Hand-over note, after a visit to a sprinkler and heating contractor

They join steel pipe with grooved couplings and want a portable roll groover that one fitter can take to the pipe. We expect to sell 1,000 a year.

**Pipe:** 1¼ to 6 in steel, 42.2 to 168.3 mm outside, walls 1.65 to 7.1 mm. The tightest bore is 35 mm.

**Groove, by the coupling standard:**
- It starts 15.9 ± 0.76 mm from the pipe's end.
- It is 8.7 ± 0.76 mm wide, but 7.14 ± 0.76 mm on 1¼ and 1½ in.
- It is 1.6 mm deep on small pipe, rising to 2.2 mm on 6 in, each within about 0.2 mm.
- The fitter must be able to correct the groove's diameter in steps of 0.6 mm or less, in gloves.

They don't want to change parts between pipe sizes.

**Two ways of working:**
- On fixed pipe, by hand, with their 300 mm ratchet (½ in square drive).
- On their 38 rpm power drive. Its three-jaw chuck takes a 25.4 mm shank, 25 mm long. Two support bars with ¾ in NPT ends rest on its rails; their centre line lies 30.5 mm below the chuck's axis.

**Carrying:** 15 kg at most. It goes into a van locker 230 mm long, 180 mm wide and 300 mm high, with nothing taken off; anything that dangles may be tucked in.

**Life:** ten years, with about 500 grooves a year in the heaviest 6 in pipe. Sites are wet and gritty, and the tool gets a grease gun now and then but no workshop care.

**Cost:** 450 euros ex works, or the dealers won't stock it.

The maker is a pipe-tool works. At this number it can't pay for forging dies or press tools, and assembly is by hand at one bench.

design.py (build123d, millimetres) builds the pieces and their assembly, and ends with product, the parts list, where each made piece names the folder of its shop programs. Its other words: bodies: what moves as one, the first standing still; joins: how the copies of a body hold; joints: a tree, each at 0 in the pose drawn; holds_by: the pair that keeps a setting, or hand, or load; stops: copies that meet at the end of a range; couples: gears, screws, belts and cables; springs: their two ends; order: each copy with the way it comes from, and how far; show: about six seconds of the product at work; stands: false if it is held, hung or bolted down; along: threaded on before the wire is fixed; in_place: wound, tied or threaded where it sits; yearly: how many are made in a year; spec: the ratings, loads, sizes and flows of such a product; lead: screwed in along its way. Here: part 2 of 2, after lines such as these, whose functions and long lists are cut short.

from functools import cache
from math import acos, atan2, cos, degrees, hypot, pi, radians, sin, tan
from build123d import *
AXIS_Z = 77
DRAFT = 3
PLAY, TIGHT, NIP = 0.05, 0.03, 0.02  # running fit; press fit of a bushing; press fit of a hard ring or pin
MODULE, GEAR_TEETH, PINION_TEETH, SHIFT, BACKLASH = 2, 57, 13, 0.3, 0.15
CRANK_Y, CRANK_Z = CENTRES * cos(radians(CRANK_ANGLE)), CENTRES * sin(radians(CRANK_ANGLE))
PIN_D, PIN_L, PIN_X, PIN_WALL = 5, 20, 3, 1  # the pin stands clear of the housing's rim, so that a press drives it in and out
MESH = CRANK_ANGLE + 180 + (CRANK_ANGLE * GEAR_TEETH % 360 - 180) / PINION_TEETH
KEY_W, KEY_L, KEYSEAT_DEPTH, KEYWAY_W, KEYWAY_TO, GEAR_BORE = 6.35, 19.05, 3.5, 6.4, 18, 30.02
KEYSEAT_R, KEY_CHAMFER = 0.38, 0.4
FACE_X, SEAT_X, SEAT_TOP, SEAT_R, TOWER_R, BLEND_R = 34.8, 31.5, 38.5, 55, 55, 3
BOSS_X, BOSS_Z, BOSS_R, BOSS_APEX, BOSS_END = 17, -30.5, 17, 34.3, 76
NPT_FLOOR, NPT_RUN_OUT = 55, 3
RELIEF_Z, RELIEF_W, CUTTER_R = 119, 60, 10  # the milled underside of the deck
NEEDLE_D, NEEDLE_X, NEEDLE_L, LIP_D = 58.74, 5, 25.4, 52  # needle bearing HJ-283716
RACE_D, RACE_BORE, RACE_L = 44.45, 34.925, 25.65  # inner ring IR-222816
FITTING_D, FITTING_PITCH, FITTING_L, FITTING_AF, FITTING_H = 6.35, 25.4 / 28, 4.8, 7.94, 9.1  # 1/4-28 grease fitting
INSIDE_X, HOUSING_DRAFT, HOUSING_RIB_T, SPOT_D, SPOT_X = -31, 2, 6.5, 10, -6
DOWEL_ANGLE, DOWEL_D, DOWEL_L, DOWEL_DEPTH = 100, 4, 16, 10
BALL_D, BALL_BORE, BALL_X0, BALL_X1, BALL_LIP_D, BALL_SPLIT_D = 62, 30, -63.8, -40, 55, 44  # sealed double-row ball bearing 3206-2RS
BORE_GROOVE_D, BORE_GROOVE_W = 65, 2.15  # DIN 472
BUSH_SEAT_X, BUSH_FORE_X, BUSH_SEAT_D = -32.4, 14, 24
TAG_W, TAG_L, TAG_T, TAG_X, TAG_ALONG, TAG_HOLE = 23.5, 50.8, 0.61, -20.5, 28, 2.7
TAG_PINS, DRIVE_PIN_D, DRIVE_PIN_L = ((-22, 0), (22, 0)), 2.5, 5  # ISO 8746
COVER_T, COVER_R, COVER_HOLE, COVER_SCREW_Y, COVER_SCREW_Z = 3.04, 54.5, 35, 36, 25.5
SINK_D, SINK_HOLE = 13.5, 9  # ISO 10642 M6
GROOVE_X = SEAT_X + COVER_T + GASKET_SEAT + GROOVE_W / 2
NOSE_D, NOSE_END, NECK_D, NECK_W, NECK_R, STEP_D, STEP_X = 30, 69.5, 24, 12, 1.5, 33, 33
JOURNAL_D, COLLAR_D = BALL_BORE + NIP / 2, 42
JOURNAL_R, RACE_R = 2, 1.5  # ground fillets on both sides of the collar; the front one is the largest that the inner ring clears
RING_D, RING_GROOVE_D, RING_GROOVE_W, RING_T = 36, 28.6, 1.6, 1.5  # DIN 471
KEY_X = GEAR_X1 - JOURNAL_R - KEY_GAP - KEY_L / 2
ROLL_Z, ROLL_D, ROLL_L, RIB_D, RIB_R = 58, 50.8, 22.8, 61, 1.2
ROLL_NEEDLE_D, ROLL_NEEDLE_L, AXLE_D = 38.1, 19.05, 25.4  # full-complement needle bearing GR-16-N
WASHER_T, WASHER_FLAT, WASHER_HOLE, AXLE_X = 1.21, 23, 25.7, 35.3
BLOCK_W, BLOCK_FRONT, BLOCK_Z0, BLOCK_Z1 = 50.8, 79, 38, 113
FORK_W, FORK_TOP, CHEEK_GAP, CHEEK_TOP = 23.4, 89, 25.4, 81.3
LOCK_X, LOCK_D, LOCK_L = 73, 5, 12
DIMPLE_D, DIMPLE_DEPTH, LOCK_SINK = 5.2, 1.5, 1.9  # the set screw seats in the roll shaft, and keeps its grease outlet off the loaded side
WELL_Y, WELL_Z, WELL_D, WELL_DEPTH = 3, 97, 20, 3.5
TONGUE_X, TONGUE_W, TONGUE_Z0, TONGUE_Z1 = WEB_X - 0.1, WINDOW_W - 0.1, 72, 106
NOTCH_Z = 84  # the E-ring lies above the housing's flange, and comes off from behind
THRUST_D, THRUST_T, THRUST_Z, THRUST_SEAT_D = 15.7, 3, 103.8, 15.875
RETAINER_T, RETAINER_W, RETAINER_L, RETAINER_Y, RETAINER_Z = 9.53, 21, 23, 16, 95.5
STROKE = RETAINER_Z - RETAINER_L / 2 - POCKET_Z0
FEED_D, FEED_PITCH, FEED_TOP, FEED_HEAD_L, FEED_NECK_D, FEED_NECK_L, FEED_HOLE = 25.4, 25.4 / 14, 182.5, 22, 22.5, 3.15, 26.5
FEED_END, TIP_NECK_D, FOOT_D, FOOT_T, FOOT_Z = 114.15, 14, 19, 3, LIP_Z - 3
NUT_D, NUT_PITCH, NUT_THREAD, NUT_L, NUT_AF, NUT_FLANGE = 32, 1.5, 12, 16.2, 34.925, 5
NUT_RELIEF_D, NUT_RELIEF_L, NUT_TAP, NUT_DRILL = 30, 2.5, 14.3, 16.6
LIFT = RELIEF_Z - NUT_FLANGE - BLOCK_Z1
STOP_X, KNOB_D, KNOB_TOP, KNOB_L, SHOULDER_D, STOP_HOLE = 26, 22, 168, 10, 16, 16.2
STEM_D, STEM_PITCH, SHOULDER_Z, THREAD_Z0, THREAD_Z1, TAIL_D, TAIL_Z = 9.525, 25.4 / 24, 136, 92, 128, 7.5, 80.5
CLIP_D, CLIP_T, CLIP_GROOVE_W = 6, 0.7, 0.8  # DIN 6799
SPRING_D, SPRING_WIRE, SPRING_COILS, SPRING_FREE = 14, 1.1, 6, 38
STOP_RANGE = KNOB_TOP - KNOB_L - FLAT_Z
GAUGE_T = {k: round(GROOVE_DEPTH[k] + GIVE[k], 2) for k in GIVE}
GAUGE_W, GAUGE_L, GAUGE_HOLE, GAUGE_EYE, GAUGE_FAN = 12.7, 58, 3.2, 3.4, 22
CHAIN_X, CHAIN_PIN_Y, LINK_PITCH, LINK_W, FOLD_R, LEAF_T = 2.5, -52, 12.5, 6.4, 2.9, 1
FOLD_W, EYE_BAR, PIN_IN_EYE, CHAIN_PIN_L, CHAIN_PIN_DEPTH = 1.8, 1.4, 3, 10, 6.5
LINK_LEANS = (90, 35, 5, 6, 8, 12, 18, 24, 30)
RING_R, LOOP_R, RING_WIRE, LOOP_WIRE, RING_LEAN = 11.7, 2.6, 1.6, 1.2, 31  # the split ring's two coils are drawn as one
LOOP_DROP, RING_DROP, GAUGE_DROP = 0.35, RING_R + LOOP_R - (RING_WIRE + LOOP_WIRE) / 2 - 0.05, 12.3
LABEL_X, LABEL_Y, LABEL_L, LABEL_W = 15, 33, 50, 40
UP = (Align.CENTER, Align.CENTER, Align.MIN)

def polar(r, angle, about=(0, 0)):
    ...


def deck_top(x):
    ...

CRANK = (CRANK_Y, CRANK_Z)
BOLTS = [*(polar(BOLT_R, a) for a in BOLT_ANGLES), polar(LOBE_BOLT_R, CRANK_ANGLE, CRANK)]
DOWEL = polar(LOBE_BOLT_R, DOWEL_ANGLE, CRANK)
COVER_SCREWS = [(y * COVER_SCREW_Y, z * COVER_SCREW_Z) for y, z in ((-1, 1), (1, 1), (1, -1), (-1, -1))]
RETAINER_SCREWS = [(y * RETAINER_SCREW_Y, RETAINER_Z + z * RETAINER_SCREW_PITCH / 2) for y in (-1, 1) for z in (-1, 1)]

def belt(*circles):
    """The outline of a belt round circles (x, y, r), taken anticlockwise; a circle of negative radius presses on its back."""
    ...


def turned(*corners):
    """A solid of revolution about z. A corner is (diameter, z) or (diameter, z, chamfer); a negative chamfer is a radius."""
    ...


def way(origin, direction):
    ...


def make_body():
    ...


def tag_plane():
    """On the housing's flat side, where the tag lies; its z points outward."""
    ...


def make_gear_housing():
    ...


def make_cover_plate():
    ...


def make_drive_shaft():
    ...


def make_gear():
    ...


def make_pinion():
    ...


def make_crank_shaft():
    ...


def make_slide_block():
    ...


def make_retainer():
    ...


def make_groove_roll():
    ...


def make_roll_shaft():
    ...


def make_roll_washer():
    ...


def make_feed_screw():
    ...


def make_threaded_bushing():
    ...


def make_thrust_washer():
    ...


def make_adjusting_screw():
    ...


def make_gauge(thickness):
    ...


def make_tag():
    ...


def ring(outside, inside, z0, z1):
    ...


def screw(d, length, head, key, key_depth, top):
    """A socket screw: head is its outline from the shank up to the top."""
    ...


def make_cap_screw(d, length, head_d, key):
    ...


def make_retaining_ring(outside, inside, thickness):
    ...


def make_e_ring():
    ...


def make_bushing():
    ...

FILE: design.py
def make_key():
    with BuildPart() as key:
        with BuildSketch(Plane.YZ):
            SlotOverall(KEY_L, KEY_W, rotation=90)
        extrude(amount=KEY_W)
        chamfer(key.faces().filter_by(Axis.X).edges(), KEY_CHAMFER)
    return key.part


def make_inner_ring():
    return turned((RACE_BORE, 0, RACE_R), (RACE_D, 0), (RACE_D, RACE_L), (RACE_BORE, RACE_L, RACE_R))

def make_grease_fitting():
    with BuildPart() as fitting:
        add(turned((2, -FITTING_L), (FITTING_D, -FITTING_L, 0.6), (FITTING_D, 3.5), (5, 4.2), (5, 4.7), (6.5, 5.8), (6.5, 6.9),
                   (4.4, FITTING_H), (2, FITTING_H)))
        with BuildSketch():
            RegularPolygon(FITTING_AF / 2, 6, major_radius=False, rotation=30)
            Circle(1, mode=Mode.SUBTRACT)
        extrude(amount=3.3)
    return fitting.part


def make_drive_pin(length):
    with BuildPart() as pin:
        add(turned((0, -length), (DRIVE_PIN_D, -length, 0.3), (DRIVE_PIN_D, 0), (4.4, 0), (4.4, 1.4), (0, 1.4)))
        fillet(pin.edges().filter_by(GeomType.CIRCLE).sort_by(Axis.Z)[-1], 1.3)
    return pin.part


def make_chain_link():
    """A strip with two eyes, folded at its neck; it hangs down from the fold at the origin."""
    with BuildPart() as link:
        with BuildSketch(Plane.YZ):
            add(belt((0, 0, FOLD_R), (0, -LINK_PITCH, LEAF_T)))
            add(belt((0, 0, FOLD_R - LEAF_T), (0, 1 - LINK_PITCH, 0.1)), mode=Mode.SUBTRACT)
        extrude(amount=LINK_W, both=True)
        with BuildSketch(Plane.XZ):
            with Locations((0, -LINK_PITCH / 2)):
                SlotOverall(LINK_PITCH - 0.2, LINK_W, rotation=90)
            Rectangle(FOLD_W, 2 * FOLD_R + 1)
            with Locations((0, -LINK_PITCH / 2)):
                SlotOverall(LINK_PITCH - 2 * EYE_BAR, LINK_W - 2 * EYE_BAR, rotation=90, mode=Mode.SUBTRACT)
        extrude(amount=LINK_W, both=True, mode=Mode.INTERSECT)
    return link.part


def chain_places():
    """Each link's place, from the pin on the deck down to the end loop."""
    y, z = CHAIN_PIN_Y + PIN_IN_EYE, deck_top(CHAIN_X) + FOLD_R + 0.1
    for lean in (*LINK_LEANS, RING_LEAN):
        yield Location((CHAIN_X, y, z), (-lean, 0, 0))
        y, z = polar(LINK_PITCH, -90 - lean, (y, z))


if __name__ == "__main__":
    frame = Pos(0, 0, AXIS_Z)
    along = Plane.YZ.location
    main, roll_axis = frame * along, frame * Pos(0, 0, ROLL_Z) * along
    crank_axis = main * Pos(*CRANK) * Rot(0, 0, MESH)
    feed_axis, stop_axis = frame * Pos(GROOVE_X, 0, 0), frame * Pos(STOP_X, 0, 0)
    over = Rot(180, 0, 0)
    tag_place = frame * tag_plane().location
    *links, loop_place = [frame * place for place in chain_places()]
    ring_place = loop_place * Pos(0, 0, -LOOP_DROP - RING_DROP)
    gauge_places = [ring_place * Rot(0, GAUGE_FAN * k, 0) * Pos(0, 0, -GAUGE_DROP) * along for k in (2, 1, 0, -1)]
    bushing, retainer, roll_washer, link = make_bushing(), make_retainer(), make_roll_washer(), make_chain_link()
    fitting, tag_pin = make_grease_fitting(), make_drive_pin(DRIVE_PIN_L)
    shaft_ring = make_retaining_ring(RING_D, RING_GROOVE_D, RING_T)
    housing_screw, retainer_screw = make_cap_screw(5, 14, 8.5, 4), make_cap_screw(6, 20, 10, 5)
    cover_screw = screw(6, 12, [(6, -3.72), (SINK_D, 0)], 4, 2.6, 0)
    assembly = Compound(children=[
        frame * make_body(),  # Body-1
        frame * make_gear_housing(),  # Gear housing-1
        main * Pos(0, 0, SEAT_X) * make_cover_plate(),  # Cover plate-1
        *[main * Pos(*spot, SEAT_X + COVER_T) * cover_screw for spot in COVER_SCREWS],  # Cover screw
        *[main * Pos(*spot, SPOT_X) * over * housing_screw for spot in BOLTS],  # Housing screw

        main * Pos(*DOWEL, DOWEL_DEPTH - DOWEL_L) * turned((0, 0), (DOWEL_D, 0, 0.5), (DOWEL_D, DOWEL_L, 0.5), (0, DOWEL_L)),  # Dowel-1
        main * make_drive_shaft(),  # Drive shaft-1
        main * make_gear(),  # Gear-1
        main * Pos(JOURNAL_D / 2 - KEYSEAT_DEPTH, 0, KEY_X) * make_key(),  # Key-1
        *[main * Pos(0, 0, x) * shaft_ring for x in (BALL_X1, BALL_X0 - RING_T)],  # Shaft ring
        main * Pos(0, 0, BALL_X1) * make_retaining_ring(BORE_GROOVE_D, BALL_LIP_D, 2),  # Bore ring-1
        main * ring(BALL_D, BALL_SPLIT_D + PLAY, BALL_X0, BALL_X1),  # Thrust bearing outer-1
        main * ring(BALL_SPLIT_D, BALL_BORE, BALL_X0, BALL_X1),  # Thrust bearing inner-1
        main * ring(NEEDLE_D, RACE_D + PLAY, NEEDLE_X, NEEDLE_X + NEEDLE_L),  # Needle bearing-1
        main * Pos(0, 0, NEEDLE_X) * make_inner_ring(),  # Inner ring-1
        crank_axis * make_crank_shaft(),  # Crank shaft-1
        crank_axis * make_pinion(),  # Pinion-1
        crank_axis * Pos(0, 0, PIN_X) * along * ring(PIN_D, PIN_D - 2 * PIN_WALL, -PIN_L / 2, PIN_L / 2),  # Spring pin-1
        crank_axis * Pos(0, 0, BUSH_FORE_X) * bushing,  # Bushing-1
        crank_axis * Pos(0, 0, BUSH_SEAT_X) * over * bushing,  # Bushing-2
        frame * make_slide_block(),  # Slide block-1
        *[main * Pos(0, RETAINER_Z) * Rot(0, 0, a) * Pos(RETAINER_Y, 0, TONGUE_X - RETAINER_T) * retainer for a in (0, 180)],  # Retainer
        *[main * Pos(*spot, TONGUE_X - RETAINER_T) * over * retainer_screw for spot in RETAINER_SCREWS],  # Retainer screw
        roll_axis * Pos(0, 0, GROOVE_X) * make_groove_roll(),  # Groove roll-1
        roll_axis * Pos(0, 0, GROOVE_X) * ring(ROLL_NEEDLE_D, AXLE_D, -ROLL_NEEDLE_L / 2, ROLL_NEEDLE_L / 2),  # Roll bearing-1
        *[roll_axis * Pos(0, 0, GROOVE_X + side * (CHEEK_GAP - WASHER_T) / 2) * roll_washer for side in (-1, 1)],  # Roll washer
        roll_axis * make_roll_shaft(),  # Roll shaft-1
        frame * way((LOCK_X, LOCK_SINK - AXLE_D / 2 - LOCK_L, ROLL_Z), (0, -1, 0)).location * screw(LOCK_D, LOCK_L, [(LOCK_D, 0)], 2.5, 4.7, 0),  # Set screw-1
        feed_axis * make_feed_screw(),  # Feed screw-1
        feed_axis * Pos(0, 0, RELIEF_Z) * make_threaded_bushing(),  # Threaded bushing-1
        feed_axis * Pos(0, 0, THRUST_Z) * make_thrust_washer(),  # Thrust washer-1
        stop_axis * make_adjusting_screw(),  # Adjusting screw-1
        stop_axis * Pos(0, 0, TONGUE_Z1) * ring(SPRING_D, SPRING_D - 2 * SPRING_WIRE, 0, SHOULDER_Z - TONGUE_Z1),  # Spring-1
        stop_axis * Pos(0, 0, NOTCH_Z - CLIP_T) * make_e_ring(),  # E-ring-1
        *[main * Pos(*spot) * fitting for spot in ((WELL_Y, WELL_Z, BLOCK_FRONT - WELL_DEPTH), (0, ROLL_Z, BLOCK_FRONT))],  # Grease fitting
        frame * way((BOSS_X, -NPT_FLOOR, BOSS_Z), (0, -1, 0)).location * fitting,  # Grease fitting-3
        tag_place * make_tag(),  # Tag-1
        *[tag_place * Pos(*spot, TAG_T) * tag_pin for spot in TAG_PINS],  # Tag pin
        frame * Location((LABEL_X, LABEL_Y, deck_top(LABEL_X)), (0, DRAFT, 0)) * Box(LABEL_L, LABEL_W, 0.2, align=UP),  # Label-1
        frame * Pos(CHAIN_X, CHAIN_PIN_Y, deck_top(CHAIN_X) + 2 * FOLD_R) * make_drive_pin(CHAIN_PIN_L),  # Chain pin-1
        *[place * link for place in links],  # Chain link
        loop_place * Pos(0, 0, -LOOP_DROP) * along * Torus(LOOP_R, LOOP_WIRE / 2),  # Chain loop-1
        ring_place * Rot(90, 0, 0) * Torus(RING_R, RING_WIRE / 2),  # Split ring-1
        gauge_places[0] * make_gauge(GAUGE_T["A"]),  # Gauge A-1
        gauge_places[1] * make_gauge(GAUGE_T["B"]),  # Gauge B-1
        gauge_places[2] * make_gauge(GAUGE_T["C"]),  # Gauge C-1
        gauge_places[3] * make_gauge(GAUGE_T["D"]),  # Gauge D-1
    ])

FEED_TURNS = 360 / FEED_PITCH
CHAIN = [f"Chain link-{k + 1}" for k in range(len(LINK_LEANS))]
GAUGES = [f"Gauge {k}-1" for k in GAUGE_T]
PAINT, BLACK, ZINC = "light grey paint", "blackened steel", "zinc steel"


def copies(name, count):
    return [f"{name}-{k + 1}" for k in range(count)]


def thread(male, d, pitch, start, end):
    return {"male": male, "d": d, "pitch": round(pitch, 3), "from": start, "to": end}


def put(names, direction, travel):
    return {"put": [names] if isinstance(names, str) else names, "from": direction, "travel": travel}


FORE, AFT, ABOVE, BELOW, NEAR = [1, 0, 0], [-1, 0, 0], [0, 0, 1], [0, 0, -1], [0, -1, 0]
FORMING_FORCE, ROLLING_TORQUE = 40000, 100  # N on the rolls in 6 inch Sch 40 steel, N m on the drive shaft
RATCHET_TORQUE = 350 * 300  # N mm: an arm's full force on the user's 300 mm ratchet
product = {
    "name": "Portable roll groover",
    "yearly": 1000,
    "pieces": {
        "Body": {"folder": "body", "material": "ductile iron", "finish": PAINT,
                 "threads": [thread(False, NUT_D, NUT_PITCH, [GROOVE_X, 0, RELIEF_Z], [GROOVE_X, 0, RELIEF_Z + NUT_TAP])]},
        "Gear housing": {"folder": "gear_housing", "material": "cast iron", "finish": PAINT},
        "Cover plate": {"folder": "cover_plate", "material": "steel C45", "finish": BLACK},
        "Drive shaft": {"folder": "drive_shaft", "material": "alloy steel 42CrMo4", "finish": "steel"},
        "Gear": {"folder": "gear", "material": "steel C45", "finish": "steel"},
        "Pinion": {"folder": "pinion", "material": "steel C45", "finish": "steel"},
        "Crank shaft": {"folder": "crank_shaft", "material": "alloy steel 42CrMo4", "finish": ZINC},
        "Slide block": {"folder": "slide_block", "material": "steel C45", "finish": ZINC,
                        "threads": [thread(False, STEM_D, STEM_PITCH, [STOP_X, 0, TONGUE_Z1], [STOP_X, 0, NOTCH_Z])]},
        "Retainer": {"folder": "retainer", "material": "steel C45", "finish": BLACK},
        "Groove roll": {"folder": "groove_roll", "material": "tool steel O1", "finish": "steel"},
        "Roll shaft": {"folder": "roll_shaft", "material": "case-hardening steel 16MnCr5", "finish": "steel"},
        "Roll washer": {"folder": "roll_washer", "material": "spring steel", "finish": "steel"},
        "Feed screw": {"folder": "feed_screw", "material": "alloy steel 42CrMo4", "finish": ZINC},
        "Threaded bushing": {"folder": "threaded_bushing", "material": "phosphor bronze", "finish": "bronze",
                             "threads": [thread(True, NUT_D, NUT_PITCH, [0, 0, NUT_RELIEF_L], [0, 0, NUT_THREAD])]},
        "Thrust washer": {"folder": "thrust_washer", "material": "tool steel O1", "finish": "steel"},
        "Adjusting screw": {"folder": "adjusting_screw", "material": "alloy steel 42CrMo4", "finish": BLACK,
                            "threads": [thread(True, STEM_D, STEM_PITCH, [0, 0, THREAD_Z0], [0, 0, THREAD_Z1])]},
        "Spring": {"folder": "spring", "material": "spring steel", "finish": "steel"},
        **{f"Gauge {k}": {"folder": f"gauge_{k.lower()}", "material": "stainless steel 430", "finish": "stainless steel"} for k in GAUGE_T},
        "Tag": {"folder": "tag", "material": "aluminium 5052-H32", "finish": "aluminium"},
        "Cover screw": {"bought": "ISO10642 M6x12"},
        "Housing screw": {"bought": "ISO4762 M5x14"},
        "Retainer screw": {"bought": "ISO4762 M6x20"},
        "Set screw": {"bought": "ISO4026 M5x12"},
        "Dowel": {"bought": "ISO2338 4x16"},
        "E-ring": {"bought": "DIN6799 6"},
        "Key": {"bought": "parallel key 1/4 x 1/4 x 3/4 in", "material": "steel C45", "finish": "steel"},
        "Spring pin": {"bought": "coiled spring pin, heavy, ISO 8748 5x20", "material": "spring steel", "finish": "steel"},
        "Bushing": {"bought": "oil-filled flanged bronze bushing SAE 841, 1/2 x 5/8 x 1/2 in, flange 7/8 x 1/8 in", "material": "sintered bronze", "finish": "bronze"},
        "Shaft ring": {"bought": "circlip DIN 471 30x1.5", "material": "spring steel", "finish": BLACK},
        "Bore ring": {"bought": "circlip DIN 472 62x2", "material": "spring steel", "finish": BLACK},
        **{f"Thrust bearing {part}": {"bought": "sealed double-row angular contact ball bearing 3206-2RS 30x62x23.8", "material": "bearing steel 100Cr6", "finish": "steel"}
           for part in ("outer", "inner")},
        "Needle bearing": {"bought": "needle roller bearing HJ-283716", "material": "bearing steel 100Cr6", "finish": "steel"},
        "Inner ring": {"bought": "needle bearing inner ring IR-222816", "material": "bearing steel 100Cr6", "finish": "steel"},
        "Roll bearing": {"bought": "full-complement needle roller bearing GR-16-N, 1 x 1-1/2 x 3/4 in", "material": "bearing steel 100Cr6", "finish": "steel"},
        "Grease fitting": {"bought": "straight grease fitting 1/4-28 taper, 5/16 in hexagon, 35/64 in long", "material": "mild steel S235", "finish": "zinc steel",
                           "threads": [thread(True, FITTING_D, FITTING_PITCH, [0, 0, 0], [0, 0, -FITTING_L])]},
        "Tag pin": {"bought": "round-head grooved pin ISO 8746 2.5x5", "material": "cold-heading steel C10C", "finish": ZINC},
        "Chain pin": {"bought": "round-head grooved pin ISO 8746 2.5x10", "material": "cold-heading steel C10C", "finish": ZINC},
        "Label": {"bought": "self-adhesive vinyl label 50x40", "material": "PVC", "finish": "#f0f0e8 plastic"},
        **{f"Chain {part}": {"bought": "brass safety chain, 1/2 in pitch, with end loop", "material": "brass C260", "finish": "brass"} for part in ("link", "loop")},
        "Split ring": {"bought": "split ring 25 mm", "material": "spring steel", "finish": "nickel"},
    },
    "bodies": {
        "frame": ["Body-1"],
        "drive shaft": ["Drive shaft-1", "Gear-1", "Key-1", *copies("Shaft ring", 2), "Thrust bearing inner-1", "Inner ring-1"],
        "crank": ["Crank shaft-1", "Pinion-1", "Spring pin-1"],
        "slide": ["Slide block-1", *copies("Retainer", 2), *copies("Retainer screw", 4), *copies("Roll washer", 2), "Roll shaft-1",
                  "Set screw-1", "Thrust washer-1", *copies("Grease fitting", 2), "Spring-1"],
        "groove roll": ["Groove roll-1", "Roll bearing-1"],
        "feed screw": ["Feed screw-1"],
        "adjusting screw": ["Adjusting screw-1", "E-ring-1"],
    },
    "joins": [
        *[[name, "Body-1", "press"] for name in ("Needle bearing-1", "Bushing-1", "Dowel-1", "Chain pin-1")],
        *[[name, "Gear housing-1", "press"] for name in ("Thrust bearing outer-1", "Bushing-2", *copies("Tag pin", 2))],
        *[[name, "Drive shaft-1", "press"] for name in ("Inner ring-1", "Thrust bearing inner-1")],
        # The circlips are sprung into their grooves with pliers
        *[[name, "Drive shaft-1", "snap"] for name in copies("Shaft ring", 2)],
        ["Bore ring-1", "Gear housing-1", "snap"], ["E-ring-1", "Adjusting screw-1", "snap"],
        ["Spring pin-1", "Pinion-1", "press"], ["Spring pin-1", "Crank shaft-1", "press"], ["Roll bearing-1", "Groove roll-1", "press"],
        ["Label-1", "Body-1", "glue"],
        ["Threaded bushing-1", "Body-1", "glue"],  # high-strength thread locker: feeding would unscrew it
        ["Chain pin-1", "Chain link-1", "linked"],  # the first link is captive between the pin's head and the deck
        *[[a, b, "linked"] for a, b in zip(CHAIN, [*CHAIN[1:], "Chain loop-1"])],
        *[[name, "Split ring-1", "linked"] for name in ("Chain loop-1", *GAUGES)],
    ],
    "joints": [
        {"name": "crank", "type": "hinge", "on": "frame", "moves": "crank", "at": [0, CRANK_Y, AXIS_Z + CRANK_Z], "axis": FORE},
        {"name": "drive", "type": "hinge", "on": "frame", "moves": "drive shaft", "at": [0, 0, AXIS_Z], "axis": FORE},
        {"name": "slide", "type": "slide", "on": "frame", "moves": "slide", "at": [FACE_X, 0, AXIS_Z + RETAINER_Z], "axis": BELOW, "range": [-LIFT, STROKE]},
        # The feed screw locks itself in the bushing; its foot turns in the block's T-slot with 0.2 of lost motion
        {"name": "feed", "type": "hinge", "on": "slide", "moves": "feed screw", "at": [GROOVE_X, 0, AXIS_Z + FOOT_Z], "axis": BELOW,
         "range": [-LIFT * FEED_TURNS, STROKE * FEED_TURNS], "holds_by": ["Feed screw-1", "Threaded bushing-1"]},
        {"name": "roll", "type": "hinge", "on": "slide", "moves": "groove roll", "at": [GROOVE_X, 0, AXIS_Z + ROLL_Z], "axis": FORE},
        # Depth and slide share the knob's gap: the knob lands on the flat when the two add up to it
        {"name": "depth", "type": "screw", "on": "slide", "moves": "adjusting screw", "at": [STOP_X, 0, AXIS_Z + TONGUE_Z1], "axis": BELOW,
         "pitch": STEM_PITCH, "range": [0, 360 * STOP_RANGE / STEM_PITCH], "holds_by": ["Spring-1", "Adjusting screw-1"]},
    ],
    "stops": [{"joint": "depth", "at": 0, "between": ["E-ring-1", "Slide block-1"]},
              {"joint": "depth", "at": 360 * STOP_RANGE / STEM_PITCH, "between": ["Adjusting screw-1", "Body-1"]},
              {"joint": "slide", "at": STROKE, "between": ["Retainer-1", "Body-1"]},
              {"joint": "slide", "at": -LIFT, "between": ["Slide block-1", "Threaded bushing-1"]}],
    "couples": [{"follows": "drive", "drive": "crank", "ratio": -PINION_TEETH / GEAR_TEETH, "between": ["Gear-1", "Pinion-1"]},
                {"follows": "slide", "drive": "feed", "ratio": 1 / FEED_TURNS, "between": ["Threaded bushing-1", "Feed screw-1"]}],
    "springs": [{"copy": "Spring-1", "from": ["slide", [STOP_X, 0, AXIS_Z + TONGUE_Z1]], "to": ["adjusting screw", [STOP_X, 0, AXIS_Z + SHOULDER_Z]]}],
    "order": [
        {"put": ["Body-1"]},
        put("Needle bearing-1", FORE, 60), put(["Bushing-1", "Dowel-1"], AFT, 20),
        put("Cover plate-1", FORE, 20), put(copies("Cover screw", 4), FORE, 15),
        {"put": ["Threaded bushing-1"], "path": [[0, 0, -NUT_L - 5], [60, 0, 0]]},  # screwed in from below
        {**put("Feed screw-1", ABOVE, 40), "lead": FEED_PITCH, "at": [GROOVE_X, 0, AXIS_Z + RELIEF_Z]},
        {"group": "roll", "steps": [{"put": ["Groove roll-1"]}, put("Roll bearing-1", FORE, 25)]},
        {"group": "block", "steps": [
            {"put": ["Slide block-1"]}, put(copies("Roll washer", 2), BELOW, 50), put("@roll", BELOW, 55), put("Roll shaft-1", FORE, 50),
            put("Set screw-1", NEAR, 15), put(copies("Grease fitting", 2), FORE, 12), put("Thrust washer-1", ABOVE, 12)]},
        put("@block", FORE, 80),
        put(copies("Retainer", 2), AFT, 20), put(copies("Retainer screw", 4), AFT, 30),
        {"group": "shaft", "steps": [
            {"put": ["Drive shaft-1"]}, put("Inner ring-1", FORE, 70), put("Key-1", [0, 1, 0], 10), put("Gear-1", AFT, 100), put("Shaft ring-1", AFT, 70)]},
        {"group": "gearbox", "steps": [
            {"put": ["Gear housing-1"]}, put("Bushing-2", FORE, 45), put(["Thrust bearing outer-1", "Thrust bearing inner-1"], FORE, 70),
            put("Bore ring-1", FORE, 45), put("Pinion-1", FORE, 35), put("Crank shaft-1", AFT, 70),
            put("Spring pin-1", [0, *polar(1, MESH)], 25), put("@shaft", FORE, 135), put("Shaft ring-2", AFT, 45)]},
        put("@gearbox", AFT, 145), put(copies("Housing screw", 5), AFT, 20),
        put("Spring-1", ABOVE, 40), put("Adjusting screw-1", ABOVE, 80), put("E-ring-1", AFT, 35),
        put("Grease fitting-3", NEAR, 30), put("Tag-1", NEAR, 15), put(copies("Tag pin", 2), list(tag_plane().z_dir), 10), put("Label-1", ABOVE, 5),
        # The chain is bought made up and cut to length
        {"group": "chain", "steps": [{"put": [name], "in_place": "threaded"} for name in (*CHAIN, "Chain loop-1")]},
        put("@chain", [0, -1, 1], 20), put("Chain pin-1", ABOVE, 12),
        {"put": ["Split ring-1"], "in_place": "opened"}, *[{"put": [name], "along": "Split ring-1"} for name in GAUGES],
    ],
    "show": [{"move": {"depth": 360 * 6}, "seconds": 1},
             {"move": {"feed": 10 * FEED_TURNS}, "seconds": 1.5},
             {"move": {"crank": 1440, "roll": 180, "feed": 12 * FEED_TURNS}, "seconds": 3, "steady": True},
             {"move": {"feed": 0}, "seconds": 1}],
    "stands": False,
    "spec": {"size": [195, None, 260], "grams": 12500, "mates": [["Body-1", "3/4 NPT"]],
             "work": [{"drive": "feed", "by": "arm", "rated": RATCHET_TORQUE, "out": "slide", "travel": 12, "newtons": FORMING_FORCE},
                      {"drive": "crank", "by": "arm", "rated": RATCHET_TORQUE, "out": "drive", "newtons": 1000 * ROLLING_TORQUE}],
             # The stop takes over the forming force as the groove reaches its depth
             "loads": [{"on": "Groove roll-1", "newtons": FORMING_FORCE, "way": ABOVE, "at": [GROOVE_X, 0, AXIS_Z + ROLL_Z - RIB_D / 2]},
                       {"on": "Drive shaft-1", "newtons": FORMING_FORCE, "way": BELOW, "at": [GROOVE_X, 0, AXIS_Z + NECK_D / 2]},
                       {"on": "Adjusting screw-1", "newtons": FORMING_FORCE, "way": ABOVE, "at": [STOP_X, 0, AXIS_Z + KNOB_TOP - KNOB_L]},
                       {"joint": "drive", "newton_metres": ROLLING_TORQUE}]},
}
